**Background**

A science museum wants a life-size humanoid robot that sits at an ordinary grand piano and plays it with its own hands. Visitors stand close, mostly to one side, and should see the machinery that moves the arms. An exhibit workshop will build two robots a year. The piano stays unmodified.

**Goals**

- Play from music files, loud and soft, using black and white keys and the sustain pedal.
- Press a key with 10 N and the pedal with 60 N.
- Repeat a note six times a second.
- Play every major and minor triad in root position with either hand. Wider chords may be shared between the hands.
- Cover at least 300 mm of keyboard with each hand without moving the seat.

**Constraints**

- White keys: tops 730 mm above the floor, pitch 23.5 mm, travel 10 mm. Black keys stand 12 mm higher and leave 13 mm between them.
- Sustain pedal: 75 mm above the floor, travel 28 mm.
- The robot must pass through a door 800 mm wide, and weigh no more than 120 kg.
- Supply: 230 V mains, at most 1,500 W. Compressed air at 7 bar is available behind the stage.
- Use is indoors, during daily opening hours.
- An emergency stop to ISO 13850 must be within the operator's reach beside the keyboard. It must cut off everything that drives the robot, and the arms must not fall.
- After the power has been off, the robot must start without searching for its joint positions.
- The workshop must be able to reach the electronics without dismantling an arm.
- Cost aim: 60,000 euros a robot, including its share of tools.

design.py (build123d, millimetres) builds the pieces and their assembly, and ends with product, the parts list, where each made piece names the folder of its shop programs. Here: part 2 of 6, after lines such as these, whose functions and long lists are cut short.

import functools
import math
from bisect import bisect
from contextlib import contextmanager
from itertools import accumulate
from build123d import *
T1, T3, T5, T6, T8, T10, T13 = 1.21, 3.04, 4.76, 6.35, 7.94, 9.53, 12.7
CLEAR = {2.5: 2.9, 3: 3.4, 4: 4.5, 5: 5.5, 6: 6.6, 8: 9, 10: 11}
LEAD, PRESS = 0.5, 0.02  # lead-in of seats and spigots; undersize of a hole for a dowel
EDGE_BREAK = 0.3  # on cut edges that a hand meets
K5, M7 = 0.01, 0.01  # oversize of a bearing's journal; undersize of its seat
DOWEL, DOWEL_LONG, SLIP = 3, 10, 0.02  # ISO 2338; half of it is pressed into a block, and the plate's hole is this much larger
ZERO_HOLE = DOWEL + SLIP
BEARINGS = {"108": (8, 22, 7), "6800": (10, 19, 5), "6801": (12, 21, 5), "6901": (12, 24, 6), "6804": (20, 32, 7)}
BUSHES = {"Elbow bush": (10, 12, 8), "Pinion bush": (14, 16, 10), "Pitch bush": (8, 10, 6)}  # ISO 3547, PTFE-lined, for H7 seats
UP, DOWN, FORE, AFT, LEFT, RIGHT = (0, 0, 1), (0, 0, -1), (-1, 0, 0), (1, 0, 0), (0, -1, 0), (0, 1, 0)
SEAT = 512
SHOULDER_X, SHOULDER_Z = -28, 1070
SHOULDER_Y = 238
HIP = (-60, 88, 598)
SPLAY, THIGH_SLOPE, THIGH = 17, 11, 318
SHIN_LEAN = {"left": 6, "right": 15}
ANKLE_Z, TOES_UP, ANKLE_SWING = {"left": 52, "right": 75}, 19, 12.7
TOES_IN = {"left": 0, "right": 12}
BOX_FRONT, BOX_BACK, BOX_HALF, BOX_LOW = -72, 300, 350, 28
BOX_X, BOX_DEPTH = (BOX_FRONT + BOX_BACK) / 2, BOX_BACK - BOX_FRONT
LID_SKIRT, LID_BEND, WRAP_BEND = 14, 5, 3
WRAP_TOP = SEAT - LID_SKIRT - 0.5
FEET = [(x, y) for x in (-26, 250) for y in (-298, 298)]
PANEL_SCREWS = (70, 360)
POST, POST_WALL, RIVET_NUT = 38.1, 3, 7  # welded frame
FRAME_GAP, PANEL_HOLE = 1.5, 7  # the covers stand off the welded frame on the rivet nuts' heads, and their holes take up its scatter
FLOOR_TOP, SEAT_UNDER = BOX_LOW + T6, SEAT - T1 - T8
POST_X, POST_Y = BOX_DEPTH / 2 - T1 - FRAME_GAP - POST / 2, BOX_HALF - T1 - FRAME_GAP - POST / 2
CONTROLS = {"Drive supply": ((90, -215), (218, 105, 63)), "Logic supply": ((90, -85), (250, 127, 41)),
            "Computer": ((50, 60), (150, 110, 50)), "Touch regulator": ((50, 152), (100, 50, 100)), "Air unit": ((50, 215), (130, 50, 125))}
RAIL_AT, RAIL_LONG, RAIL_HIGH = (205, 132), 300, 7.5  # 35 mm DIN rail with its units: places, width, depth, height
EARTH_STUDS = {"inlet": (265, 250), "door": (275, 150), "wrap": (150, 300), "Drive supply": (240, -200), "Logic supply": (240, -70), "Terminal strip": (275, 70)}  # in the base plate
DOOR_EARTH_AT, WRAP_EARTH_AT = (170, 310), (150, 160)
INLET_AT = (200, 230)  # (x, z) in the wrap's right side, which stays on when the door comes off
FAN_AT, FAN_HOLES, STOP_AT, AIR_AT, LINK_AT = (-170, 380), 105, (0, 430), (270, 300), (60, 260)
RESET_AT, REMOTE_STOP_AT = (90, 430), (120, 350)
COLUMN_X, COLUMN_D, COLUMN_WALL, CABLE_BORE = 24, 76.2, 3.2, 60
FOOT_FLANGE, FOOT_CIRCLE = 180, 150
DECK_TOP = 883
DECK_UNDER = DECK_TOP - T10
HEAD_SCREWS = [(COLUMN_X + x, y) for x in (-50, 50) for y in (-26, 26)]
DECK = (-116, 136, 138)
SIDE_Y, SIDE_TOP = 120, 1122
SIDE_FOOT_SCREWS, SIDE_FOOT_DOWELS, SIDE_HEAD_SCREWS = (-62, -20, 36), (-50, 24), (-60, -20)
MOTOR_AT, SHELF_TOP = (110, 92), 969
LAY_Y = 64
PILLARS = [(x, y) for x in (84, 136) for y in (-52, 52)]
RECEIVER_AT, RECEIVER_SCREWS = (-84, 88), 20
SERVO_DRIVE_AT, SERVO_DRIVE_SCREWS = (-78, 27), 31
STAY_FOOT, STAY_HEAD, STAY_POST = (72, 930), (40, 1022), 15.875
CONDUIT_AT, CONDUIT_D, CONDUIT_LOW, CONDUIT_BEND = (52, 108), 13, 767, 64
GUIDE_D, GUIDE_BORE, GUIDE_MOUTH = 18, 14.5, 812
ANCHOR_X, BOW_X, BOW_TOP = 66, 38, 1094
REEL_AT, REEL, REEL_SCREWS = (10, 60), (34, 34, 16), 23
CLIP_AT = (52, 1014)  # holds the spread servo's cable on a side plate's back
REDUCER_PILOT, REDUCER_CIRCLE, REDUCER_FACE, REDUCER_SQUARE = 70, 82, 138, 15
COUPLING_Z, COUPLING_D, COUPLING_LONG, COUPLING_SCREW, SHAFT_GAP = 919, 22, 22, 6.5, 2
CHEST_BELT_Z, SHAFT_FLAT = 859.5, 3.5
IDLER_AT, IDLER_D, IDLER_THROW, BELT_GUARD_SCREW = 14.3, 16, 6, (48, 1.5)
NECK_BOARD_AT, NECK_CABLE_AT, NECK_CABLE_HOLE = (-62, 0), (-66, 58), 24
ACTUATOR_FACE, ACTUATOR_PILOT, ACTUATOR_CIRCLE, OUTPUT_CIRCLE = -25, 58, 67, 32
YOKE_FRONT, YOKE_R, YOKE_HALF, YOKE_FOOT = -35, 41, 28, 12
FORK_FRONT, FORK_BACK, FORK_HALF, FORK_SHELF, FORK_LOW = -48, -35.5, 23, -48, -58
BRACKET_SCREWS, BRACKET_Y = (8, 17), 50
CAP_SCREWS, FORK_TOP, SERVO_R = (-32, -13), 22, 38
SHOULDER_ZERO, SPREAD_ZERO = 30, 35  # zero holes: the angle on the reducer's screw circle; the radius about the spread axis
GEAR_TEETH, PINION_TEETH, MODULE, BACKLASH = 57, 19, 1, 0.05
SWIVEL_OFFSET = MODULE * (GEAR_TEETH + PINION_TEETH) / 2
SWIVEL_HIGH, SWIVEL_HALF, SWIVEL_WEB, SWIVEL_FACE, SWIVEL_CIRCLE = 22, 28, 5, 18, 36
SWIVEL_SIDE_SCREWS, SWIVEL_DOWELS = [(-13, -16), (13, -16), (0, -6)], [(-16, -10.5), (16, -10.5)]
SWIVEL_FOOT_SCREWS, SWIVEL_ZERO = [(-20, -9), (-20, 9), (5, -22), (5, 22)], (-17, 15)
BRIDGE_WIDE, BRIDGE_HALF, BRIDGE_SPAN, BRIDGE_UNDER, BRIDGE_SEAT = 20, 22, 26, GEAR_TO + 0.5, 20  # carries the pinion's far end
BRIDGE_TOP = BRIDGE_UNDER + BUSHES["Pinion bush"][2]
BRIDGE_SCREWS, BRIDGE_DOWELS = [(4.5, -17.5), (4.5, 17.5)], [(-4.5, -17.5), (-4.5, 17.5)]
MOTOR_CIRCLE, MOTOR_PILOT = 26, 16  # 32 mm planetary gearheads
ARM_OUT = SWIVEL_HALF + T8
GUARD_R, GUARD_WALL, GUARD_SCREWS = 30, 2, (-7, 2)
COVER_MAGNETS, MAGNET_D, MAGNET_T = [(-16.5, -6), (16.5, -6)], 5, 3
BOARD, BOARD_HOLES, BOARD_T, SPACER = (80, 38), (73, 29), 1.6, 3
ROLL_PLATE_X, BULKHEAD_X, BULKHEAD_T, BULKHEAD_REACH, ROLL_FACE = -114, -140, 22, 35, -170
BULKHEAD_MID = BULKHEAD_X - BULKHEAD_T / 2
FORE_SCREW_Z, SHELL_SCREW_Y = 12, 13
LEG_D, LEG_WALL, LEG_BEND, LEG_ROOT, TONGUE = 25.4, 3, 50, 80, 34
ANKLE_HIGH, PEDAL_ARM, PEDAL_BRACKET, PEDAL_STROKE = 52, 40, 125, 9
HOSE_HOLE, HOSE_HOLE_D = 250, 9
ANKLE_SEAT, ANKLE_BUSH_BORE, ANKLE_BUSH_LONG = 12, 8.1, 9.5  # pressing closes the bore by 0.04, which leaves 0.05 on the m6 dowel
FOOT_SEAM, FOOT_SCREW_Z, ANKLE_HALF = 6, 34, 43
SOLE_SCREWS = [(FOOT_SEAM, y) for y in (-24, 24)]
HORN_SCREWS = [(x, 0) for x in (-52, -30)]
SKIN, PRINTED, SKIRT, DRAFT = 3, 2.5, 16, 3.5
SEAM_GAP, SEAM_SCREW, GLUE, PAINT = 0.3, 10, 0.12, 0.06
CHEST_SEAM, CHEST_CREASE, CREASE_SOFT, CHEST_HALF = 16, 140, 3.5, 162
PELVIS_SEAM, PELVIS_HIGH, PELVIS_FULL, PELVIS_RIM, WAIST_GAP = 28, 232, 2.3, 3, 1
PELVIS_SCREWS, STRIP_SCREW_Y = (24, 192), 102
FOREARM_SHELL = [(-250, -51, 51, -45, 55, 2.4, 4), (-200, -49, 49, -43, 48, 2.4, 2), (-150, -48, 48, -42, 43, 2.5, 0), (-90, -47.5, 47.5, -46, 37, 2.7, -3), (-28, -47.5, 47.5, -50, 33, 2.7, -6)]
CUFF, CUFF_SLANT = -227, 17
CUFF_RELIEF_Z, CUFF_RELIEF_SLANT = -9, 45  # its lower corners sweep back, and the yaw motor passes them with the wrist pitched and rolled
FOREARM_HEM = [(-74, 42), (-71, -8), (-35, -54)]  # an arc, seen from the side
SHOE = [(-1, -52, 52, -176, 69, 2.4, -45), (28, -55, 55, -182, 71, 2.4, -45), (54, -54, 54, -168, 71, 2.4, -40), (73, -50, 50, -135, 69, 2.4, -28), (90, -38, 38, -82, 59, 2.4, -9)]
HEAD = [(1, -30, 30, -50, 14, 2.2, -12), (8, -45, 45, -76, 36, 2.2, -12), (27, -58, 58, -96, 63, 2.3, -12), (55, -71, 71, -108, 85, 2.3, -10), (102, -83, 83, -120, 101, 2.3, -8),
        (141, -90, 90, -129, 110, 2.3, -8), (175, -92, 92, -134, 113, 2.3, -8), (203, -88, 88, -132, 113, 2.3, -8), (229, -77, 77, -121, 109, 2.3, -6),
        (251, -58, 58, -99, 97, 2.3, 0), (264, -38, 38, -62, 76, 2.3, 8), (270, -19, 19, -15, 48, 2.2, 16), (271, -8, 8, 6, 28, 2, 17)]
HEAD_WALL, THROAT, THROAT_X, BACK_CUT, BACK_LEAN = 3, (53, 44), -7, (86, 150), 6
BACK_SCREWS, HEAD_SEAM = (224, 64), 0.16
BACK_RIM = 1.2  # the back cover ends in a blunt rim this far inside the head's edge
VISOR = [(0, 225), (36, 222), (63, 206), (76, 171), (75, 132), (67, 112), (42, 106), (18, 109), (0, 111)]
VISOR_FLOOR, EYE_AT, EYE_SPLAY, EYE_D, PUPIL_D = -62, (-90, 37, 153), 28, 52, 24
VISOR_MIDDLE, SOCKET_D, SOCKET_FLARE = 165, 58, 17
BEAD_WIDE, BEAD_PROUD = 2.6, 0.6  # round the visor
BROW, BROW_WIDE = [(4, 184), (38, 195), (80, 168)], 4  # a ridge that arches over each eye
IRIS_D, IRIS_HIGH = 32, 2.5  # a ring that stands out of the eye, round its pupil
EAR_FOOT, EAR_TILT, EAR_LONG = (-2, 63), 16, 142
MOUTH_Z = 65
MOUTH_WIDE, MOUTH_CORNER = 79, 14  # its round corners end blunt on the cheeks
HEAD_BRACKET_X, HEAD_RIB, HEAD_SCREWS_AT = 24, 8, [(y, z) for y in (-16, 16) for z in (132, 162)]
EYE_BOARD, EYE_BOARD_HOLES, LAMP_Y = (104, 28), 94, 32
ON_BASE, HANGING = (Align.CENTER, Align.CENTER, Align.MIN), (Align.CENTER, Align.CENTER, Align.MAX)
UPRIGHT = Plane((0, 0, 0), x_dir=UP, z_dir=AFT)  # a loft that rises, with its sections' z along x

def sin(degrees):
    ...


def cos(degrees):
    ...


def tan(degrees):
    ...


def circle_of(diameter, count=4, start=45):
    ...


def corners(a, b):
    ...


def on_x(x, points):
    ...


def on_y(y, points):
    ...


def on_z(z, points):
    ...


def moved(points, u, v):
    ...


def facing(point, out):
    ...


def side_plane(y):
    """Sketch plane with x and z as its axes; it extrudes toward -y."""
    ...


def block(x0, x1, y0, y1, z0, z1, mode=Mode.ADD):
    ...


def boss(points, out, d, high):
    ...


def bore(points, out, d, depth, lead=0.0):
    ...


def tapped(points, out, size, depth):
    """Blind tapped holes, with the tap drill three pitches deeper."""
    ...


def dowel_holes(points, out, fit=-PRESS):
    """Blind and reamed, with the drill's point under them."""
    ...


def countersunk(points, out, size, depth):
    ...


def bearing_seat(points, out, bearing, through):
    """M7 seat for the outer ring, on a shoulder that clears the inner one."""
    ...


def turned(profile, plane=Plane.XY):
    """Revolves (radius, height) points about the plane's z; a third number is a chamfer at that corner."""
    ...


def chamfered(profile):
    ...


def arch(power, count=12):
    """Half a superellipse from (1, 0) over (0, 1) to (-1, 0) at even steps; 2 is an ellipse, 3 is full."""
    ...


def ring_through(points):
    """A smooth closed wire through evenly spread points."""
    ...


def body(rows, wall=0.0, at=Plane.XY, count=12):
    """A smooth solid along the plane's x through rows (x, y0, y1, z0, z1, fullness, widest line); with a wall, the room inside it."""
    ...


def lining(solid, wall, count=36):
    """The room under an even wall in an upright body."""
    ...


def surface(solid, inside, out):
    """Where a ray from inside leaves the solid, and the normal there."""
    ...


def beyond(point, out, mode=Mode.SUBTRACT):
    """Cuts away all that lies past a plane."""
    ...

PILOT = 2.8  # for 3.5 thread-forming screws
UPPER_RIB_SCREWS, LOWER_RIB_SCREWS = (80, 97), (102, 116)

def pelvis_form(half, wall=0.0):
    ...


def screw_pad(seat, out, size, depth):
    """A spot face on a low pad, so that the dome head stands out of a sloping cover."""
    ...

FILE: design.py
def make_elbow_cover_right():
    """A shield over the end of the elbow's shaft, lofted along y. Two magnets stand out of it as pegs."""
    outline = [(-43, 12), (-33, 27), (-12, 24), (14, 13), (39, 8), (34, -12), (17, -33), (-2, -41), (-21, -30), (-37, -10)]
    dome = lambda wall: Solid.make_loft([
        ring_through([Vector(x * (f - wall / 36), ARM_OUT + 1 + y - wall * (1.1 - f) - (wall and not y), z * (f - wall / 36)) for x, z in outline])
        for y, f in ((0, 1), (6, 0.93), (11, 0.77), (14.5, 0.56), (16.5, 0.35), (17.3, 0.14))])
    with BuildPart() as room:
        add(dome(2))
        bore(on_y(ARM_OUT - 2, COVER_MAGNETS), LEFT, 9, 30)
    with BuildPart() as cover:
        add(dome(0))
        add(room.part, mode=Mode.SUBTRACT)
        boss(on_y(ARM_OUT, COVER_MAGNETS), RIGHT, 9, 2)
        bore(on_y(ARM_OUT, COVER_MAGNETS), LEFT, MAGNET_D + 0.2, MAGNET_T - 1)
    return cover.part


def make_elbow_cover_left():
    return mirror(make_elbow_cover_right(), Plane.XZ)


SHELL_SEAT = 42


def make_forearm_shell_right():
    """Half of a forearm's shell; it comes off sideways, and bares a board and the wrist's gears."""
    with BuildPart() as room:
        add(body(FOREARM_SHELL, PRINTED, count=7))
        for s in (-1, 1):
            block(BULKHEAD_MID - 7, BULKHEAD_MID + 7, -20, 20, s * (BULKHEAD_REACH + 0.05), s * 60, Mode.SUBTRACT)
    with BuildPart() as shell:
        add(body(FOREARM_SHELL, count=7))
        beyond((CUFF, 0, 0), (-cos(CUFF_SLANT), 0, -sin(CUFF_SLANT)))
        with BuildSketch(Plane.XZ) as scoop:
            with BuildLine():
                ThreePointArc(*FOREARM_HEM)
                Polyline(FOREARM_HEM[0], (0, FOREARM_HEM[0][1]), (0, FOREARM_HEM[-1][1]), FOREARM_HEM[-1])
            make_face()
        extrude(scoop.sketch, 60, both=True, mode=Mode.SUBTRACT)
        add(room.part, mode=Mode.SUBTRACT)
        with BuildSketch(Plane.XY.offset(-25)):  # notch for the yaw motor and the hoses
            with Locations((CUFF, 0)):
                RectangleRounded(100, 50, 20)
        extrude(amount=-30, mode=Mode.SUBTRACT)
        beyond((CUFF, 0, CUFF_RELIEF_Z), (-cos(CUFF_RELIEF_SLANT), 0, -sin(CUFF_RELIEF_SLANT)))
        beyond((0, SEAM_GAP / 2, 0), LEFT)
        for s in (-1, 1):
            screw_pad((BULKHEAD_MID, SHELL_SCREW_Y, s * SHELL_SEAT), (0, 0, s), 4, 8)
    return shell.part


def make_forearm_shell_left():
    return mirror(make_forearm_shell_right(), Plane.XZ)


@functools.cache
def head_form(wall=0.0):
    return lining(head_form(), wall) if wall else body(HEAD, 0, UPRIGHT, 26)


def visor_prism(grow, back):
    with BuildSketch(Plane.YZ.offset(back)) as outline:
        with BuildLine():
            Spline(*VISOR, tangents=[(1, 0), (-1, 0)])
            mirror(about=Plane.YZ)
        make_face()
        scale(by=1 + grow / 62, about=(0, VISOR_MIDDLE, 0))
    return extrude(outline.sketch, 100, dir=FORE, mode=Mode.PRIVATE)


def bead_cone(count=28):
    """Flares from the middle of the head through the bead's inner edge, so that the bead's flank stands square on the face all round."""
    edge, middle = visor_prism(-BEAD_WIDE, 0).faces().sort_by(Axis.X)[-1].outer_wire(), Vector(0, 0, VISOR_MIDDLE)
    rays = [surface(head_form(), edge @ (k / count), FORE)[0] - middle for k in range(count)]
    return Solid.make_loft([ring_through([middle + ray * (x / ray.X) for ray in rays]) for x in (VISOR_FLOOR, VISOR_FLOOR - 100)], ruled=True)


BACK_POINT, BACK_OUT = Vector(BACK_CUT[0], 0, BACK_CUT[1]), Vector(cos(BACK_LEAN), 0, -sin(BACK_LEAN))
EYE_BOARD_X = VISOR_FLOOR + HEAD_WALL + 10
LAMP_SCREWS = [(s * EYE_BOARD_HOLES / 2, 0) for s in (-1, 1)]


def back_seats():
    return [surface(head_form(), (0, 0, z), AFT)[0] for z in BACK_SCREWS]


def on_back_cut(point):
    return point - BACK_OUT * (point - BACK_POINT).dot(BACK_OUT)


def make_head_right():
    """The halves are bonded on the middle plane, and the seam is filled."""
    with BuildPart() as shell:
        add(head_form())
        block(-150, 150, HEAD_SEAM / 2, 100, -10, 280, Mode.INTERSECT)
        beyond(BACK_POINT, BACK_OUT)
        add(head_form(HEAD_WALL), mode=Mode.SUBTRACT)
        add(visor_prism(0, VISOR_FLOOR), mode=Mode.SUBTRACT)
        with BuildSketch(Pos(THROAT_X, 0)):
            Ellipse(*THROAT)
        extrude(amount=30, both=True, mode=Mode.SUBTRACT)
    return shell.part


def make_head_left():
    return mirror(make_head_right(), Plane.XZ)


def make_head_rib():
    """Bonded across the head; it is screwed to the head bracket"""
    with BuildPart() as rib:
        block(HEAD_BRACKET_X, HEAD_BRACKET_X + HEAD_RIB, -100, 100, 122, 172)
        add(head_form(HEAD_WALL + GLUE), mode=Mode.INTERSECT)
        bore(on_x(HEAD_BRACKET_X, HEAD_SCREWS_AT), FORE, CLEAR[4], HEAD_RIB)
        bore(on_x(HEAD_BRACKET_X, [(y, EYE_AT[2]) for y, _ in LAMP_SCREWS]), FORE, 9, HEAD_RIB)  # lets a screwdriver at the lamp board's screws
    return rib.part


def cover_lug(seat, way):
    """Bonded over the head's seam; it takes a screw of the back cover"""
    with BuildPart() as lug:
        with Locations(Plane(on_back_cut(seat), x_dir=RIGHT, z_dir=BACK_OUT).offset(-6).location * Pos(0, way * 24)):
            Box(30, 60, 12)
        add(head_form(HEAD_WALL + GLUE), mode=Mode.INTERSECT)
        bore([on_back_cut(seat)], BACK_OUT, PILOT, 12)
    return lug.part


def make_crown_lug():
    return cover_lug(back_seats()[0], 1)


def make_nape_lug():
    return cover_lug(back_seats()[1], -1)


def make_head_cover():
    with BuildPart() as room:
        add(head_form(HEAD_WALL))
        bore([seat + BACK_OUT * 10 for seat in back_seats()], BACK_OUT, 11, 60)
    with BuildPart() as cover:
        add(head_form())
        beyond(BACK_POINT, -BACK_OUT)
        rim = cover.faces().filter_by(GeomType.PLANE)[0]
        extrude(offset(rim, -BACK_RIM, mode=Mode.PRIVATE), 40, both=True, mode=Mode.INTERSECT)
        add(room.part, mode=Mode.SUBTRACT)
        for seat in back_seats():
            boss([seat], -BACK_OUT, 7.2, 4)
            bore([seat + BACK_OUT * 10], BACK_OUT, 7.4, 10)
            bore([seat], BACK_OUT, 4, 40)
    return cover.part


def eye_place(side):
    return facing((EYE_AT[0], side * EYE_AT[1], EYE_AT[2]), (-cos(EYE_SPLAY), side * sin(EYE_SPLAY), 0))


def eye_sockets(grow):
    with Locations(*(eye_place(side) * Pos(0, 0, -2 * grow) for side in (-1, 1))):
        Cone(SOCKET_D / 2 + grow, SOCKET_D / 2 + grow + 60 * tan(SOCKET_FLARE), 60, align=ON_BASE, mode=Mode.SUBTRACT)


def make_visor():
    """Dark panel in the face, with a bead round it, and a brow and a deep socket for each eye; its back carries the lamp board."""
    posts = [(x, EYE_AT[2]) for x, _ in LAMP_SCREWS]
    with BuildPart() as room:
        add(visor_prism(-3.1, VISOR_FLOOR))
        add(head_form(4), mode=Mode.INTERSECT)
        eye_sockets(3)
    with BuildPart() as field:
        add(bead_cone())
        add(head_form(1), mode=Mode.SUBTRACT)
        with BuildSketch(Plane.YZ.offset(VISOR_FLOOR)):
            SlotArc(Edge.make_three_point_arc(*BROW), BROW_WIDE)
            mirror(about=Plane.YZ)
        extrude(amount=100, dir=FORE, mode=Mode.SUBTRACT)
    with BuildPart() as visor:
        add(visor_prism(-GLUE, VISOR_FLOOR + HEAD_WALL))
        add(head_form(-BEAD_PROUD), mode=Mode.INTERSECT)
        add(field.part, mode=Mode.SUBTRACT)
        add(room.part, mode=Mode.SUBTRACT)
        eye_sockets(0)
        with Locations(*map(eye_place, (-1, 1))):
            Cylinder(15.1, 8, align=HANGING, mode=Mode.SUBTRACT)
        boss(on_x(VISOR_FLOOR + 1, posts), AFT, 7.5, EYE_BOARD_X - VISOR_FLOOR - 1)
        bore(on_x(EYE_BOARD_X, posts), AFT, 2.3, 10)
        bore(on_x(VISOR_FLOOR, [(s * LAMP_Y, EYE_AT[2]) for s in (-1, 1)]), FORE, 18, HEAD_WALL)
    return visor.part


EYE_PROFILE = [(IRIS_D / 2, 19, 1), (0, 19), (0, -3.5), (15, -3.5, LEAD), (15, 0), (EYE_D / 2, 0), (EYE_D / 2, 5), (IRIS_D / 2 + 0.5, 19 - IRIS_HIGH)]
PUPIL_PROFILE = [(0, 15), (PUPIL_D / 2 - 0.05, 15, 0.3), (PUPIL_D / 2 - 0.05, 19.5), (0, 22)]
EYE_DOME, PUPIL_DOME = 13, 30


def dome_section(profile, radius):
    """The half section of a turned piece whose last two corners are joined by an arc."""
    points = chamfered(profile)
    with BuildSketch(Plane.XZ) as section:
        with BuildLine():
            Polyline(points[-1], *points[:-1])
            RadiusArc(*points[-2:], -radius)
        make_face()
    return section.sketch


def make_eye():
    with BuildPart() as eye:
        revolve(dome_section(EYE_PROFILE, EYE_DOME), Axis.Z)
        bore([(0, 0, 19)], UP, PUPIL_D, 4)
    return eye.part


def make_pupil():
    with BuildPart() as pupil:
        revolve(dome_section(PUPIL_PROFILE, PUPIL_DOME), Axis.Z)
    return pupil.part


def make_ear_right():
    """A pointed teardrop with a scoop, bonded to the side of the head."""
    lean = Plane((EAR_FOOT[0], 0, EAR_FOOT[1]), x_dir=(sin(EAR_TILT), 0, cos(EAR_TILT)), z_dir=RIGHT)
    drop = [(0, 3, 74, 3), (3, 10, 74, 8), (12, 18, 76, 15), (28, 22, 79, 19), (55, 19, 84, 18), (90, 13, 88, 14), (125, 7, 90, 10), (138, 5, 91, 8), (EAR_LONG, 1.5, 92, 3)]
    scoop = [(30, 1.5, 101, 2), (34, 5, 101, 5), (44, 7.5, 102, 8), (70, 6, 104, 7), (100, 3.5, 103, 5), (122, 1, 102, 2)]
    rows = lambda table: [(x, -wide, wide, mid - high, mid + high, 2, mid) for x, wide, mid, high in table]
    with BuildPart() as ear:
        add(body(rows(drop), at=lean, count=22))
        add(head_form(-GLUE), mode=Mode.SUBTRACT)
        add(body(rows(scoop), at=lean, count=16), mode=Mode.SUBTRACT)
    return ear.part


def make_ear_left():
    return mirror(make_ear_right(), Plane.XZ)


def make_mouth():
    half = [(0, 12, 111, 9), (18, 12, 108, 9), (32, 12, 101, 9), (40, 9, 95, 7), (44, 3, 92, 3)]
    rows = [(x, -high, high, mid - deep, mid + deep, 2, mid) for x, high, mid, deep in [(-r[0], *r[1:]) for r in half[:0:-1]] + half]
    with BuildPart() as mouth:
        add(body(rows, at=Plane((0, 0, MOUTH_Z), x_dir=RIGHT, z_dir=FORE), count=21))
        add(head_form(-GLUE), mode=Mode.SUBTRACT)
        with BuildSketch(Plane.YZ):
            with Locations((0, MOUTH_Z - 1)):
                SlotOverall(MOUTH_WIDE, 2 * MOUTH_CORNER)
        extrude(amount=130, dir=FORE, mode=Mode.INTERSECT)
        block(-130, -113, -30, 30, MOUTH_Z - 1.5, MOUTH_Z + 1.5, Mode.SUBTRACT)
    return mouth.part


# ---------------------------------------------------------------- pedestal
def link_outline(a, r, b, s):
    """Two circles and the tangents between them."""
    a, b = Vector(a), Vector(b)
    along = (b - a).normalized()
    lean = (r - s) / (b - a).length
    normals = [along * lean + Vector(-along.Y, along.X) * side * math.sqrt(1 - lean * lean) for side in (-1, 1)]
    with BuildLine() as outline:
        Line(a + normals[0] * r, b + normals[0] * s)
        ThreePointArc(b + normals[0] * s, b + along * s, b + normals[1] * s)
        Line(b + normals[1] * s, a + normals[1] * r)
        ThreePointArc(a + normals[1] * r, a - along * r, a + normals[0] * r)
    return Face(outline.wire())


def near(shapes, points):
    """The vertices of a sketch that lie nearest these points."""
    return [shapes.vertices().sort_by_distance((*p, 0))[0] for p in points]


def control_screws(name):
    (x, y), (long, wide, _) = CONTROLS[name]
    return [(x + s * (long / 2 + 6), y + s * (wide / 2 - 10)) for s in (-1, 1)]


RAIL_SCREWS = [(RAIL_AT[0], RAIL_AT[1] + s * (RAIL_LONG / 2 - 10)) for s in (-1, 1)]
COLUMN_SCREWS = moved(circle_of(FOOT_CIRCLE, 6, 0), COLUMN_X, 0)
STRIP_SCREWS = [(PELVIS_SEAM + x, y) for x, y in corners(8, STRIP_SCREW_Y)]


def make_base_plate():
    with BuildPart() as plate:
        with BuildSketch():
            with Locations((BOX_X, 0)):
                RectangleRounded(2 * POST_X + POST, 2 * POST_Y + POST, 4)
        extrude(amount=T6)
        bore(on_z(T6, FEET), UP, 12, T6)
        bore(on_z(0, sum(map(control_screws, CONTROLS), [*RAIL_SCREWS, *EARTH_STUDS.values()])), DOWN, 4, T6, EDGE_BREAK)
    return plate.part


def seat_holes(z, thick, strip_d, hose_d):
    bore(on_z(z, [(COLUMN_X, 0)]), UP, CABLE_BORE, thick)
    bore(on_z(z, COLUMN_SCREWS), UP, CLEAR[10], thick)
    bore(on_z(z, [tuple(leg_path("right")[0])[:2]]), UP, hose_d, thick)
    bore(on_z(z, STRIP_SCREWS), UP, strip_d, thick)


def make_seat_plate():
    with BuildPart() as plate:
        with BuildSketch():
            with Locations((BOX_X, 0)):
                RectangleRounded(BOX_DEPTH - 14, 2 * BOX_HALF - 14, 6)
        extrude(amount=T8)
        seat_holes(T8, T8, 4, 14)
    return plate.part


def box_tube(long):
    with BuildSketch() as section:
        RectangleRounded(POST, POST, POST_WALL + 1.5)
        RectangleRounded(POST - 2 * POST_WALL, POST - 2 * POST_WALL, 1.5, mode=Mode.SUBTRACT)
    extrude(section.sketch, long)


POST_LONG, RAIL_TUBE_LONG = SEAT_UNDER - FLOOR_TOP, 2 * POST_Y - POST


def make_post():
    with BuildPart() as post:
        box_tube(POST_LONG)
        for x, y in ((1, 0), (0, 1)):
            bore([(x * POST / 2, y * POST / 2, z - FLOOR_TOP) for z in PANEL_SCREWS], (x, y, 0), RIVET_NUT, POST_WALL)
    return post.part


def make_seat_rail():
    with BuildPart() as rail:
        box_tube(RAIL_TUBE_LONG)
        bore([(POST / 2, 0, RAIL_TUBE_LONG / 2)], AFT, 18, POST)  # lets the head of a column screw through
    return rail.part


def dress_edges(panel):
    """Breaks the cut edges of a folded panel."""
    cut = [face for face in panel.faces().filter_by(GeomType.PLANE) if min(edge.length for edge in face.edges()) < T1 + 0.01 and face.area < T1 * face.outer_wire().length]
    chamfer([edge for face in cut for edge in face.edges() if edge.length > 2 * T1], EDGE_BREAK)


def make_lid():
    """Top at z = 0, with four folded edges."""
    out = LID_BEND + T1
    with BuildPart() as lid:
        for across, along, wide, long in ((AFT, LEFT, BOX_DEPTH, 2 * BOX_HALF), (RIGHT, AFT, 2 * BOX_HALF, BOX_DEPTH)):
            with BuildSketch(Plane((BOX_X, 0, 0), across, along)):
                RectangleRounded(wide, 60, out, align=(Align.CENTER, Align.MAX))
                with Locations((0, -T1)):
                    RectangleRounded(wide - 2 * T1, 60, LID_BEND, align=(Align.CENTER, Align.MAX), mode=Mode.SUBTRACT)
                Rectangle(wide, 2 * LID_SKIRT, mode=Mode.INTERSECT)
            extrude(amount=long / 2 - out - 0.5, both=True)
        dress_edges(lid)
        seat_holes(0, T1, CLEAR[4], 26)
    return lid.part


PANEL_X = [BOX_X - POST_X, BOX_X + POST_X]
PANEL_UNITS = {"Mains inlet": ((29, 52), 20), "Console socket": ((24, 24), 18), "Stop socket": ((26, 26), 19)}  # body, and from its middle to each screw
CUTOUT_PLAY, CUTOUT_CORNER = 0.6, 1


def make_wrap():
    """Front and both sides of the pedestal, from one sheet."""
    with BuildPart() as wrap:
        with BuildSketch():
            with Locations((BOX_FRONT, 0)):
                RectangleRounded(500, 2 * BOX_HALF, WRAP_BEND + T1, align=(Align.MIN, Align.CENTER))
            with Locations((BOX_FRONT + T1, 0)):
                RectangleRounded(500, 2 * (BOX_HALF - T1), WRAP_BEND, align=(Align.MIN, Align.CENTER), mode=Mode.SUBTRACT)
            Rectangle(2 * BOX_BACK, 800, mode=Mode.INTERSECT)
        extrude(amount=WRAP_TOP - BOX_LOW)
        dress_edges(wrap)
        for s in (-1, 1):
            bore([(x, s * BOX_HALF, z - BOX_LOW) for x in PANEL_X for z in PANEL_SCREWS], (0, s, 0), PANEL_HOLE, T1)
        bore([(WRAP_EARTH_AT[0], BOX_HALF, WRAP_EARTH_AT[1] - BOX_LOW)], RIGHT, CLEAR[4], T1)
        (wide, high), apart = PANEL_UNITS["Mains inlet"]
        inlet = (INLET_AT[0], INLET_AT[1] - BOX_LOW)
        with BuildSketch(side_plane(BOX_HALF)):
            with Locations(inlet):
                RectangleRounded(wide + CUTOUT_PLAY, high + CUTOUT_PLAY, CUTOUT_CORNER)
        extrude(amount=T1, mode=Mode.SUBTRACT)
        bore(on_y(BOX_HALF, moved([(-apart, 0), (apart, 0)], *inlet)), RIGHT, CLEAR[3], T1)
    return wrap.part


DOOR_SCREWS = [(s * POST_Y, z) for s in (-1, 1) for z in PANEL_SCREWS]
DOOR_SOCKETS = {"Console socket": LINK_AT, "Stop socket": REMOTE_STOP_AT}


def make_door():
    """Closes the back and carries fan, stop and reset buttons and sockets, none of them on mains"""
    with BuildPart() as door:
        with BuildSketch(Plane.YZ):
            with Locations((0, (BOX_LOW + WRAP_TOP) / 2)):
                RectangleRounded(2 * (BOX_HALF - T1) - 1, WRAP_TOP - BOX_LOW, 2)
            with Locations(*((FAN_AT[0], FAN_AT[1] + 11 * k) for k in range(-4, 5))):
                SlotOverall(84, 7, mode=Mode.SUBTRACT)
            with Locations(*((-170, 110 + 11 * k) for k in range(6))):
                SlotOverall(180, 7, mode=Mode.SUBTRACT)
            for name, at in DOOR_SOCKETS.items():
                with Locations(at):
                    RectangleRounded(*(side + CUTOUT_PLAY for side in PANEL_UNITS[name][0]), CUTOUT_CORNER, mode=Mode.SUBTRACT)
        extrude(amount=T1, dir=FORE)
        bore(on_x(0, DOOR_SCREWS), AFT, PANEL_HOLE, T1)
        bore(on_x(0, [DOOR_EARTH_AT]), AFT, CLEAR[4], T1)
        bore(on_x(0, moved(corners(FAN_HOLES / 2, FAN_HOLES / 2), *FAN_AT)), AFT, CLEAR[4], T1)
        bore(on_x(0, [(y + s * PANEL_UNITS[name][1], z) for name, (y, z) in DOOR_SOCKETS.items() for s in (-1, 1)]), AFT, CLEAR[3], T1)
        bore(on_x(0, [STOP_AT, RESET_AT, AIR_AT]), AFT, 22.5, T1)  # IEC 60947-5-1 mounting hole
    return door.part


# ---------------------------------------------------------------- column and legs
SIDE = {"left": -1, "right": 1}
KNEE_Z = HIP[2] - THIGH * sin(THIGH_SLOPE)
SHIN = {side: (KNEE_Z - ANKLE_Z[side]) / cos(SHIN_LEAN[side]) for side in SIDE}


def thigh_frame(side):
    """At the hip, with x toward the knee."""
    return Pos(HIP[0], SIDE[side] * HIP[1], HIP[2]) * Rot(0, 0, 180 - SIDE[side] * SPLAY) * Rot(0, THIGH_SLOPE, 0)


def shin_frame(side):
    """At the ankle, with x toward the knee and z forward."""
    return Pos((thigh_frame(side) * Pos(THIGH, 0, 0)).position) * Rot(0, 0, TOES_IN[side]) * Rot(0, SHIN_LEAN[side] - 90, 0) * Pos(-SHIN[side], 0, 0)


def foot_frame(side):
    return Pos(shin_frame(side).position) * Rot(0, 0, TOES_IN[side]) * Rot(0, TOES_UP * (side == "right"), 0) * Pos(0, 0, -ANKLE_HIGH)


def leg_path(side):
    """Corners of the leg's tube: it stands in the column's foot, and bends at hip and knee."""
    root, knee = ((thigh_frame(side) * Pos(x, 0, 0)).position for x in (-LEG_ROOT, THIGH))
    return [Vector(root.X, root.Y, SEAT + 2), root, knee, (shin_frame(side) * Pos(TONGUE, 0, 0)).position]


def leg_tube(side):
    points = leg_path(side)
    with BuildPart() as tube:
        with BuildSketch() as section:
            Circle(LEG_D / 2)
            Circle(LEG_D / 2 - LEG_WALL, mode=Mode.SUBTRACT)
        sweep(section.sketch, Wire(rounded_path([p - points[0] for p in points], LEG_BEND)))
        if side == "right":
            hole = shin_frame(side) * Pos(HOSE_HOLE, 0, LEG_D / 2)
            bore([hole.position - points[0]], hole.z_axis.direction, HOSE_HOLE_D, LEG_D / 2)
    return tube.part


def rounded_path(points, radius):
    edges, start = [], points[0]
    for a, corner, b in zip(points, points[1:], points[2:]):
        before, after = (corner - a).normalized(), (b - corner).normalized()
        cut = radius * tan(before.get_angle(after) / 2)
        edges += [Edge.make_line(start, corner - before * cut), Edge.make_tangent_arc(corner - before * cut, before, start := corner + after * cut)]
    return [*edges, Edge.make_line(start, points[-1])]


def make_leg_tube_left():
    return leg_tube("left")


def make_leg_tube_right():
    return leg_tube("right")


COLUMN_LONG = DECK_UNDER - T10 - SEAT - T13


def make_column():
    with BuildPart() as column:
        Cylinder(COLUMN_D / 2, COLUMN_LONG, align=ON_BASE)
        Hole(COLUMN_D / 2 - COLUMN_WALL)
    return column.part


def make_column_foot():
    with BuildPart() as flange:
        Cylinder(FOOT_FLANGE / 2, T13, align=ON_BASE)
        Hole(CABLE_BORE / 2)
        bore(on_z(T13, circle_of(FOOT_CIRCLE, 6, 0)), UP, 10, T13)
        bore([(leg_path(side)[0].X - COLUMN_X, leg_path(side)[0].Y, T13) for side in SIDE], UP, LEG_D + 0.4, T13)
    return flange.part


def make_column_head():
    with BuildPart() as flange:
        with BuildSketch():
            RectangleRounded(128, 90, 12)
        extrude(amount=T10)
        Hole(CABLE_BORE / 2)
        bore(on_z(T10, moved(HEAD_SCREWS, -COLUMN_X, 0)), UP, 8, T10)
    return flange.part


def oval(half, front, back, power, mid):
    """A closed outline round x = mid, of two half superellipses."""
    ring = [(mid + back * v, half * u) for u, v in arch(power)[:-1]] + [(mid - front * v, -half * u) for u, v in arch(power)[:-1]]
    return Face(Wire([Edge.make_spline([Vector(p) for p in ring], periodic=True)]))


def make_waist_plate():
    """Closes the top of the pelvis, flush with its rolled rim."""
    rim = [surface(pelvis_form("front" if x < 0 else "back", SKIN), (x, y, PELVIS_HIGH), (x, y, 0))[0] - Vector(x, y) * WAIST_GAP for x, y in circle_of(2, 24, 7.5)]
    with BuildPart() as plate:
        with BuildSketch(Pos(PELVIS_SEAM - COLUMN_X, 0)):
            with BuildLine():
                Spline(*((p.X, p.Y) for p in rim), periodic=True)
            make_face()
        extrude(amount=T3, dir=UP)
        Hole(COLUMN_D / 2 + 0.1)
    return plate.part


def make_ankle_tongue():
    """Welded into the end of the leg's tube"""
    with BuildPart() as tongue:
        with BuildSketch(Plane.XZ):
            add(link_outline((0, 0), LEG_D / 2, (TONGUE + 20, 0), LEG_D / 2))
            with Locations((TONGUE, 0)):
                Rectangle(50, 40, align=(Align.MIN, Align.CENTER), mode=Mode.SUBTRACT)
                Rectangle(14, 16.2, align=(Align.MIN, Align.CENTER))
        extrude(amount=T10 / 2, both=True)
        bore([(0, T10 / 2, 0)], RIGHT, ANKLE_SEAT, T10)
    return tongue.part


ANKLE_BUSH_PROFILE = [(ANKLE_BUSH_BORE / 2, 0), (ANKLE_SEAT / 2 + 0.02, 0, 0.3), (ANKLE_SEAT / 2 + 0.02, ANKLE_BUSH_LONG, 0.3), (ANKLE_BUSH_BORE / 2, ANKLE_BUSH_LONG)]


def make_ankle_bush():
    with BuildPart() as bush:
        turned(ANKLE_BUSH_PROFILE)
    return bush.part


def make_pedal_bracket():
    """Welded on the right shin's tube; the cylinder's nose screws into it"""
    with BuildPart() as bracket:
        with BuildSketch(Plane.YZ):
            add(link_outline((0, 0), 21, (0, PEDAL_ARM), 18))
        extrude(amount=T10, dir=FORE)
        bore([(0, 0, 0)], AFT, LEG_D + 0.4, T10)
        bore([(0, 0, PEDAL_ARM)], AFT, 22, T10)
    return bracket.part


def make_sole():
    with BuildPart() as sole:
        extrude(oval(46, 123, 108, SHOE[0][5], SHOE[0][6]), T5, dir=UP)
        countersunk(on_z(0, SOLE_SCREWS + HORN_SCREWS), DOWN, 5, T5)
    return sole.part


ANKLE_EAR, ANKLE_LOCK = 15, 13


def make_ankle_block():
    """Forks the ankle's tongue and backs the foot's seam"""
    top, ear = FOOT_SCREW_Z + 6, ANKLE_HIGH + 20
    with BuildPart() as ankle:
        with BuildSketch(Plane.YZ.offset(FOOT_SEAM)) as section:
            half = [(ANKLE_HALF, T5), (ANKLE_HALF, top), (ANKLE_EAR, top), (ANKLE_EAR, ear), (5, ear), (5, top - 6)]
            Polygon(*half, *((-y, z) for y, z in half[::-1]), align=None)
            fillet(near(section, [(s * y, z) for s in (-1, 1) for y, z in (half[2], half[5])]), 4.5)
        extrude(amount=16, both=True)
        bore([(0, ANKLE_EAR, ANKLE_HIGH)], RIGHT, 8 - PRESS, 2 * ANKLE_EAR)
        bore([(0, -ANKLE_EAR, ANKLE_HIGH + ANKLE_LOCK)], LEFT, 6, ANKLE_EAR - 5)
        tapped(on_z(T5, SOLE_SCREWS), DOWN, 5, 10)
        for s in (-1, 1):
            tapped([(FOOT_SEAM + way * SEAM_SCREW, s * ANKLE_HALF, FOOT_SCREW_Z) for way in (-1, 1)], (0, s, 0), 4, 11)
    return ankle.part


HORN_ANGLE = SHIN_LEAN["right"] - TOES_UP
HORN_EYE, HORN_EYE_R, HORN_SLOT = (-PEDAL_ARM * cos(HORN_ANGLE), ANKLE_HIGH + PEDAL_ARM * sin(HORN_ANGLE)), 12, (13, 10.25)


def make_pedal_horn():
    """Stands on the right sole; the cylinder's pin runs in its hardened and greased slot"""
    with BuildPart() as horn:
        with BuildSketch(Plane.XZ):
            add(link_outline((-41, 0), 19, HORN_EYE, HORN_EYE_R))
            with Locations((-41, T5)):
                Rectangle(60, 40, align=(Align.CENTER, Align.MAX), mode=Mode.SUBTRACT)
            with Locations(HORN_EYE):
                SlotOverall(*HORN_SLOT, rotation=-HORN_ANGLE, mode=Mode.SUBTRACT)
        extrude(amount=T10 / 2, both=True)
        tapped(on_z(T5, HORN_SCREWS), DOWN, 5, 10)
    return horn.part


# ---------------------------------------------------------------- chest frame; z = 0 on the deck
def both_sides(points):
    return [(x, s * y) for s in (-1, 1) for x, y in points]


SIDE_MID = SIDE_Y + T10 / 2
SHAFTS = [MOTOR_AT, (SHOULDER_X, LAY_Y)]
STAY_Y = SIDE_Y + T10 - STAY_POST / 2
RECEIVER_FEET = [(RECEIVER_AT[0] + s * RECEIVER_SCREWS, RECEIVER_AT[1]) for s in (-1, 1)]
SERVO_DRIVE_FEET = [(SERVO_DRIVE_AT[0] + s * SERVO_DRIVE_SCREWS, SERVO_DRIVE_AT[1]) for s in (-1, 1)]
REEL_FEET = [(REEL_AT[0] + s * REEL_SCREWS, REEL_AT[1]) for s in (-1, 1)]
REDUCER_DOWEL = [(0, -REDUCER_CIRCLE / 2)]
SHOULDER_ZEROS = both_sides(circle_of(REDUCER_CIRCLE, 1, SHOULDER_ZERO))  # for the left yoke, and the right
BOARD_SCREWS = corners(BOARD_HOLES[0] / 2, BOARD_HOLES[1] / 2)

BELT_GUARD_SCREWS = [(s * BELT_GUARD_SCREW[0], BELT_GUARD_SCREW[1]) for s in (-1, 1)]
IDLER_SCREW, IDLER_ROLLER = (0, -IDLER_AT), (IDLER_THROW, -IDLER_AT)


def belt_frame(s):
    """Under the deck, on the middle of a shoulder's belt: x lies along it, and -y toward the column."""
    motor, lay = (Vector(x, s * y) for x, y in SHAFTS)
    return Plane((motor + lay) / 2 + Vector(0, 0, -T10), x_dir=(motor - lay) * s, z_dir=UP).location


def by_belts(points):
    return [tuple((belt_frame(s) * Pos(p)).position)[:2] for s in (-1, 1) for p in points]

def make_deck():
    front, back, half = DECK
    with BuildPart() as deck:
        with BuildSketch():
            with Locations(((front + back) / 2, 0)):
                RectangleRounded(back - front, 2 * half, 32)
        extrude(amount=-T10)
        bore([(COLUMN_X, 0, 0)], UP, CABLE_BORE, T10)
        bore(on_z(0, HEAD_SCREWS), UP, CLEAR[8], T10)
        bore(on_z(0, both_sides([CONDUIT_AT])), UP, GUIDE_D, T10, LEAD)
        countersunk([(ANCHOR_X, 0, -T10)], DOWN, 5, T10)
        bore(on_z(0, both_sides([(x, SIDE_MID) for x in SIDE_FOOT_DOWELS])), UP, DOWEL + SLIP, T10)
        bore(on_z(0, by_belts([IDLER_SCREW])), UP, CLEAR[5], T10)
        bore(on_z(0, by_belts(BELT_GUARD_SCREWS)), UP, 4, T10)
        bore(on_z(0, both_sides([(x, SIDE_MID) for x in SIDE_FOOT_SCREWS] + RECEIVER_FEET + [(STAY_FOOT[0], STAY_Y)]) + PILLARS), UP, CLEAR[5], T10)
        bore(on_z(0, both_sides(SERVO_DRIVE_FEET + [(CHEST_SEAM, y) for y in LOWER_RIB_SCREWS])), UP, 4, T10)
        bearing_seat(on_z(0, both_sides(SHAFTS)), UP, "108", T10)
    return deck.part


BELT_GUARD_DEEP, BELT_GUARD_SEAT = 24, 4


def make_belt_guard():
    """A tray under a shoulder's belt; its bay clears the idler all round its screw. z = 0 on its rim."""
    with BuildPart() as guard:
        for wall, mode in ((GUARD_WALL, Mode.ADD), (0, Mode.SUBTRACT)):
            with BuildSketch() as outline:
                SlotCenterToCenter(math.dist(*SHAFTS), 31 + 2 * wall)
                with Locations(IDLER_SCREW):
                    Circle(IDLER_THROW + IDLER_D / 2 + 2 + wall)
            extrude(outline.sketch, BELT_GUARD_DEEP - GUARD_WALL + wall, dir=DOWN, mode=mode)
        boss(on_z(0, BELT_GUARD_SCREWS), DOWN, 12, BELT_GUARD_DEEP)
        bore(on_z(-BELT_GUARD_DEEP, BELT_GUARD_SCREWS), DOWN, 8.4, BELT_GUARD_DEEP - BELT_GUARD_SEAT)
        bore(on_z(0, BELT_GUARD_SCREWS), UP, CLEAR[4], BELT_GUARD_SEAT)
    return guard.part


def make_side_plate():
    """Carries a shoulder's reducer; drawn about its own middle plane."""
    centre, top = (SHOULDER_X, SHOULDER_Z - DECK_TOP), SIDE_TOP - DECK_TOP
    with BuildPart() as plate:
        with BuildSketch(Plane.XZ) as outline:
            Polygon((-70, 0), (44, 0), (44, 100), (52, 125), (52, 155), (28, top - 20), (28, top), (-80, top), (-80, 150), (-70, 120), align=None)
            with Locations((-13, 66)):
                RectangleRounded(70, 88, 14, mode=Mode.SUBTRACT)
        extrude(amount=T10 / 2, both=True)
        bore(on_y(T10 / 2, [centre]), RIGHT, REDUCER_PILOT, T10)
        bore(on_y(T10 / 2, moved(circle_of(REDUCER_CIRCLE, 6, 0), *centre)), RIGHT, CLEAR[5], T10)
        bore([(STAY_HEAD[0], T10 / 2, STAY_HEAD[1] - DECK_TOP)], RIGHT, 6, T10)
        tapped([(x, 0, 0) for x in SIDE_FOOT_SCREWS], DOWN, 5, 13)
        dowel_holes([(x, 0, 0) for x in SIDE_FOOT_DOWELS], DOWN)
        bore(on_y(T10 / 2, moved(REDUCER_DOWEL, *centre)), RIGHT, DOWEL - PRESS, T10)
        bore(on_y(T10 / 2, moved(SHOULDER_ZEROS, *centre)), RIGHT, ZERO_HOLE, T10)
        tapped([(x, 0, top) for x in SIDE_HEAD_SCREWS], UP, 5, 12)
        tapped([(CLIP_AT[0], 0, CLIP_AT[1] - DECK_TOP)], AFT, 4, 8)
    return plate.part


def make_top_plate():
    """Ties the side plates and carries the neck"""
    with BuildPart() as plate:
        with BuildSketch():
            with Locations((-22, 0)):
                RectangleRounded(124, 2 * (SIDE_Y + T10), 14)
            with Locations((20, 0)):
                RectangleRounded(90, 70, 14)
        extrude(amount=T6)
        bore([(0, 0, T6), (SWIVEL_OFFSET, 0, T6)], UP, 33.5, T6)
        bore(on_z(T6, both_sides([NECK_CABLE_AT])), UP, NECK_CABLE_HOLE, T6)
        bore(on_z(T6, [*SWIVEL_FOOT_SCREWS, SWIVEL_ZERO]), UP, CLEAR[4], T6)
        bore(on_z(T6, both_sides([(x, SIDE_MID) for x in SIDE_HEAD_SCREWS])), UP, CLEAR[5], T6)
        bore(on_z(T6, both_sides([(CHEST_SEAM, y) for y in UPPER_RIB_SCREWS] + REEL_FEET)), UP, 4, T6)
        bore(on_z(T6, moved([(y, x) for x, y in BOARD_SCREWS], *NECK_BOARD_AT)), UP, 3, T6)
    return plate.part


SERVO_CIRCLE, BRAKE_CIRCLE = 46, 48
SHELF_UNDER = SHELF_TOP - T6


def make_motor_shelf():
    x, y = MOTOR_AT
    with BuildPart() as shelf:
        with BuildSketch():
            with Locations((x, 0)):
                SlotOverall(2 * y + 60, 60, rotation=90)
                RectangleRounded(68, 124, 8)
        extrude(amount=T6)
        bore(on_z(T6, PILLARS), UP, CLEAR[5], T6)
        for s in (-1, 1):
            bore([(x, s * y, T6)], UP, 30, T6)
            countersunk(on_z(0, moved(circle_of(SERVO_CIRCLE), x, s * y)), DOWN, 4, T6)
            bore(on_z(T6, moved(circle_of(BRAKE_CIRCLE, 2, 90), x, s * y)), UP, 4, T6)
    return shelf.part


PILLAR_LONG = SHELF_UNDER - DECK_TOP
PILLAR_D = 12.7
PILLAR_PROFILE = [(0, 0), (PILLAR_D / 2, 0, LEAD), (PILLAR_D / 2, PILLAR_LONG, LEAD), (0, PILLAR_LONG)]


def make_pillar():
    with BuildPart() as pillar:
        turned(PILLAR_PROFILE)
        tapped([(0, 0, 0)], DOWN, 5, 13)
        tapped([(0, 0, PILLAR_LONG)], UP, 5, 13)
    return pillar.part


COUPLING = COUPLING_Z - DECK_TOP
SHAFT_LOW, SHAFT_COLLAR, SHAFT_TOP = -30, COUPLING - COUPLING_LONG / 2, COUPLING - SHAFT_GAP / 2
SHAFT_JOURNAL = 8.004  # k5
DRIVE_SHAFT_PROFILE = [(0, SHAFT_LOW), (3.99, SHAFT_LOW, LEAD), (3.99, -8), (SHAFT_JOURNAL / 2, -7.5), (SHAFT_JOURNAL / 2, 0), (5.5, 0), (5.5, SHAFT_COLLAR),
                       (3.99, SHAFT_COLLAR), (3.99, SHAFT_TOP, LEAD), (0, SHAFT_TOP)]
DRIVE_SHAFT_FLATS = [(SHAFT_LOW, SHAFT_LOW + 12), (SHAFT_COLLAR + 1, SHAFT_TOP)]


def make_drive_shaft():
    """Leads from a shoulder's motor, or its reducer, to the belt under the deck. A disc coupling holds its top and a
    self-aligning bearing its foot, so it can lean by a degree, which is 0.7 of offset."""
    with BuildPart() as shaft:
        turned(DRIVE_SHAFT_PROFILE)
        for z0, z1 in DRIVE_SHAFT_FLATS:
            block(SHAFT_FLAT, 6, -5, 5, z0, z1, Mode.SUBTRACT)
    return shaft.part


GUIDE_LONG = DECK_TOP - GUIDE_MOUTH
GUIDE_PROFILE = [(GUIDE_BORE / 2, -GUIDE_LONG, 0.8), (GUIDE_D / 2 - 0.1, -GUIDE_LONG), (GUIDE_D / 2 - 0.1, -T10 - 1), (GUIDE_D / 2 + 0.04, -T10), (GUIDE_D / 2 + 0.04, 0),
                 (11, 0), (11, 4, LEAD), (GUIDE_BORE / 2, 4, 2)]


def make_conduit_guide():
    """Leads a conduit from the deck out through the chest's floor"""
    with BuildPart() as guide:
        turned(GUIDE_PROFILE)
    return guide.part


def make_stay():
    """Braces a side plate against the deck; z = 0 on the deck."""
    foot, head = ((x, z - DECK_TOP) for x, z in (STAY_FOOT, STAY_HEAD))
    with BuildPart() as stay:
        with BuildSketch(Plane.XZ):
            add(link_outline(foot, 6.5, head, 5.5))
            with Locations(foot):
                Circle(12)
            with Locations(head):
                Circle(8)
        extrude(amount=T5 / 2, both=True)
        bore(on_y(T5 / 2, [foot, head]), RIGHT, CLEAR[6], T5)
    return stay.part


STAY_POST_LONG = STAY_FOOT[1] - DECK_TOP + 9


def make_stay_post():
    with BuildPart() as post:
        Box(STAY_POST, STAY_POST, STAY_POST_LONG, align=ON_BASE)
        tapped([(0, 0, 0)], DOWN, 5, 13)
        bore([(0, STAY_POST / 2, STAY_FOOT[1] - DECK_TOP)], RIGHT, 6, STAY_POST)
    return post.part


# ---------------------------------------------------------------- shoulder; the chest lies toward -y
YOKE_REACH = SHOULDER_Y - REDUCER_FACE


def make_yoke():
    foot = YOKE_FOOT - YOKE_REACH
    with BuildPart() as yoke:
        with BuildSketch(Plane.YZ.offset(YOKE_FRONT)) as outline:
            Circle(YOKE_R)
            Rectangle(YOKE_REACH, 2 * YOKE_HALF, align=(Align.MAX, Align.CENTER))
            fillet([v for v in outline.vertices() if -40 < v.X < 0], 12)
        extrude(amount=ACTUATOR_FACE - YOKE_FRONT)
        with BuildSketch(Plane.YZ.offset(ACTUATOR_FACE)) as ribs:
            half = [(-YOKE_REACH, YOKE_HALF), (-48, YOKE_HALF), (-48, YOKE_HALF - 6), (foot, YOKE_HALF - 6)]
            Polygon(*half, *((y, -z) for y, z in half[::-1]), align=None)
            fillet(near(ribs, [half[3], (foot, 6 - YOKE_HALF)]), 8.2)
        extrude(amount=18, dir=AFT)
        block(ACTUATOR_FACE, REDUCER_CIRCLE / 2, -YOKE_REACH, foot, -YOKE_HALF, YOKE_HALF)
        bore([(ACTUATOR_FACE, 0, 0)], AFT, 48, 10)
        bore([(ACTUATOR_FACE, 0, 0)], AFT, ACTUATOR_PILOT, 5, LEAD)
        bore(on_x(YOKE_FRONT, circle_of(ACTUATOR_CIRCLE, 6, 0)), FORE, CLEAR[4], 10)
        bore(on_x(YOKE_FRONT, circle_of(ACTUATOR_CIRCLE, 6, 0)), FORE, 8, 4.5)
        bore([(0, -YOKE_REACH, 0)], LEFT, 16, YOKE_FOOT)
        bore(on_y(-YOKE_REACH, YOKE_SCREWS), LEFT, CLEAR[6], YOKE_FOOT)
        bore(on_y(-YOKE_REACH, SHOULDER_ZEROS[1:]), LEFT, ZERO_HOLE, YOKE_FOOT)
        bore([(YOKE_FRONT, 0, s * SPREAD_ZERO) for s in (-1, 1)], FORE, ZERO_HOLE, ACTUATOR_FACE - YOKE_FRONT)
    return yoke.part


YOKE_SCREWS = corners(REDUCER_SQUARE, 9.5)


def make_shoulder_fork():
    """Hangs on the spread servo's flange and carries the upper arm's gear; its round end turns inside the sleeve's guard."""
    with BuildPart() as fork:
        with BuildSketch(Plane.XZ) as outline:
            Polygon((FORK_FRONT, FORK_LOW), (0, FORK_LOW), (0, FORK_SHELF), (FORK_BACK, FORK_SHELF), (FORK_BACK, FORK_TOP), (FORK_FRONT, FORK_TOP), align=None)
            fillet(near(outline, [(FORK_BACK, FORK_SHELF)]), 6.5)
            fillet(near(outline, [(FORK_FRONT, FORK_LOW)]), 10)
        extrude(amount=FORK_HALF, both=True)
        boss([(0, 0, FORK_LOW)], UP, 2 * FORK_HALF, FORK_SHELF - FORK_LOW)
        bore(on_x(FORK_FRONT, circle_of(OUTPUT_CIRCLE)), FORE, CLEAR[5], FORK_BACK - FORK_FRONT)
        bore([(FORK_FRONT, 0, 0)], FORE, 8, FORK_BACK - FORK_FRONT)
        bore([(FORK_FRONT, 0, -SPREAD_ZERO)], FORE, ZERO_HOLE, FORK_BACK - FORK_FRONT)
        bore([(FORK_FRONT, s * y, 0) for s in (-1, 1) for y in BRACKET_SCREWS], FORE, 3, FORK_BACK - FORK_FRONT)
        bore(on_z(FORK_LOW, circle_of(SWIVEL_CIRCLE, start=0)), DOWN, CLEAR[5], FORK_SHELF - FORK_LOW)
        bore([(0, 0, FORK_LOW)], DOWN, 20, FORK_SHELF - FORK_LOW)
    return fork.part


def make_cap_bracket():
    """Reaches round the servo from the fork to the shoulder cap."""
    with BuildPart() as bracket:
        with BuildSketch() as outline:
            bends = [(FORK_FRONT, 28), (-37.5, 42.5)]
            Polygon((FORK_FRONT, 5), *bends, (-6, 42.5), (-6, BRACKET_Y - 0.05), (-38, BRACKET_Y - 0.05), (FORK_FRONT - 7, 27), (FORK_FRONT - 7, 5), align=None)
            fillet(near(outline, bends), 5)
        extrude(amount=T10 / 2, both=True)
        bore([(FORK_FRONT - 7, y, 0) for y in BRACKET_SCREWS], FORE, CLEAR[3], 7)
        bore([(x, BRACKET_Y - 0.05, 0) for x in CAP_SCREWS], RIGHT, 4, BRACKET_Y - 42.55)
    return bracket.part


# ---------------------------------------------------------------- swivel
def make_swivel_block():
    with BuildPart() as swivel:
        with BuildSketch() as outline:
            half = [(-25, SWIVEL_HALF), (21, SWIVEL_HALF), (SWIVEL_OFFSET + 11, BRIDGE_HALF + 1), (SWIVEL_OFFSET + 15, 8)]
            Polygon(*half, *((x, -y) for x, y in half[::-1]), align=None)
            fillet(near(outline, [(x, s * y) for x, y in half[::2] for s in (-1, 1)]), 7)
        extrude(amount=SWIVEL_HIGH, dir=DOWN)
        block(21, 60, -SWIVEL_HALF, SWIVEL_HALF, -SWIVEL_HIGH, -SWIVEL_WEB, Mode.SUBTRACT)
        bearing_seat([(0, 0, 0)], UP, "6804", SWIVEL_HIGH)
        bearing_seat([(0, 0, -SWIVEL_HIGH)], DOWN, "6804", SWIVEL_HIGH)
        bore([(SWIVEL_OFFSET, 0, 0)], UP, MOTOR_PILOT, SWIVEL_WEB)
        bore(on_z(0, moved(circle_of(MOTOR_CIRCLE), SWIVEL_OFFSET, 0)), UP, CLEAR[3], SWIVEL_WEB)
        tapped(on_z(-SWIVEL_HIGH, SWIVEL_FOOT_SCREWS), DOWN, 4, 8)
        bore(on_z(0, [SWIVEL_ZERO]), UP, ZERO_HOLE, SWIVEL_HIGH)
        for s in (-1, 1):
            tapped(on_y(s * SWIVEL_HALF, SWIVEL_SIDE_SCREWS), (0, s, 0), 4, 7.5)
            dowel_holes(on_y(s * SWIVEL_HALF, SWIVEL_DOWELS), (0, s, 0))
        bore(on_z(0, moved(BRIDGE_SCREWS, SWIVEL_OFFSET, 0)), UP, 3, SWIVEL_WEB)
        bore(on_z(0, moved(BRIDGE_DOWELS, SWIVEL_OFFSET, 0)), UP, DOWEL - PRESS, SWIVEL_WEB)
    return swivel.part


def make_pinion_bridge():
    """Holds the bush over the pinion, which takes the teeth's load off the gearhead's bearings."""
    with BuildPart() as bridge:
        with BuildSketch():
            RectangleRounded(BRIDGE_WIDE, 2 * BRIDGE_HALF, 3)
        extrude(amount=BRIDGE_TOP)
        Box(BRIDGE_WIDE, BRIDGE_SPAN, BRIDGE_UNDER, align=ON_BASE, mode=Mode.SUBTRACT)
        bore([(0, 0, BRIDGE_UNDER)], DOWN, BUSHES["Pinion bush"][1], BRIDGE_TOP - BRIDGE_UNDER, LEAD)
        bore(on_z(BRIDGE_TOP, BRIDGE_SCREWS), UP, CLEAR[3], BRIDGE_TOP)
        bore(on_z(BRIDGE_TOP, BRIDGE_SCREWS), UP, 6, BRIDGE_TOP - BRIDGE_SEAT)
        dowel_holes(on_z(0, BRIDGE_DOWELS), DOWN, SLIP)
    return bridge.part


RING_GAP = SWIVEL_HIGH - 2 * BEARINGS["6804"][2]
BEARING_SPACER_PROFILE = [(10.05, 0), (11.75, 0), (11.75, 3), (14.2, 3), (14.2, RING_GAP - 3), (11.75, RING_GAP - 3), (11.75, RING_GAP), (10.05, RING_GAP)]


def make_bearing_spacer():
    """Between the inner rings of a pair, and as long as the housing's shoulder: the nut's force passes by the balls. Its rib centres it until the spindle is in."""
    with BuildPart() as spacer:
        turned(BEARING_SPACER_PROFILE)
    return spacer.part


NUT_THREAD, NUT_HIGH = (-SWIVEL_HIGH - 9.5, -SWIVEL_HIGH + 1.5), 7.7  # M20 x 1 for a self-locking bearing nut
THREAD_CREST = 19.96  # 6g, so the bearings slip over it
SPINDLE_JOURNAL = [(THREAD_CREST / 2, NUT_THREAD[0], 0.8), (THREAD_CREST / 2, NUT_THREAD[1]), (10 + K5 / 2, NUT_THREAD[1] + LEAD), (10 + K5 / 2, 0)]
GEAR_R, PINION_R = MODULE * (GEAR_TEETH / 2 + 1), MODULE * (PINION_TEETH / 2 + 1)
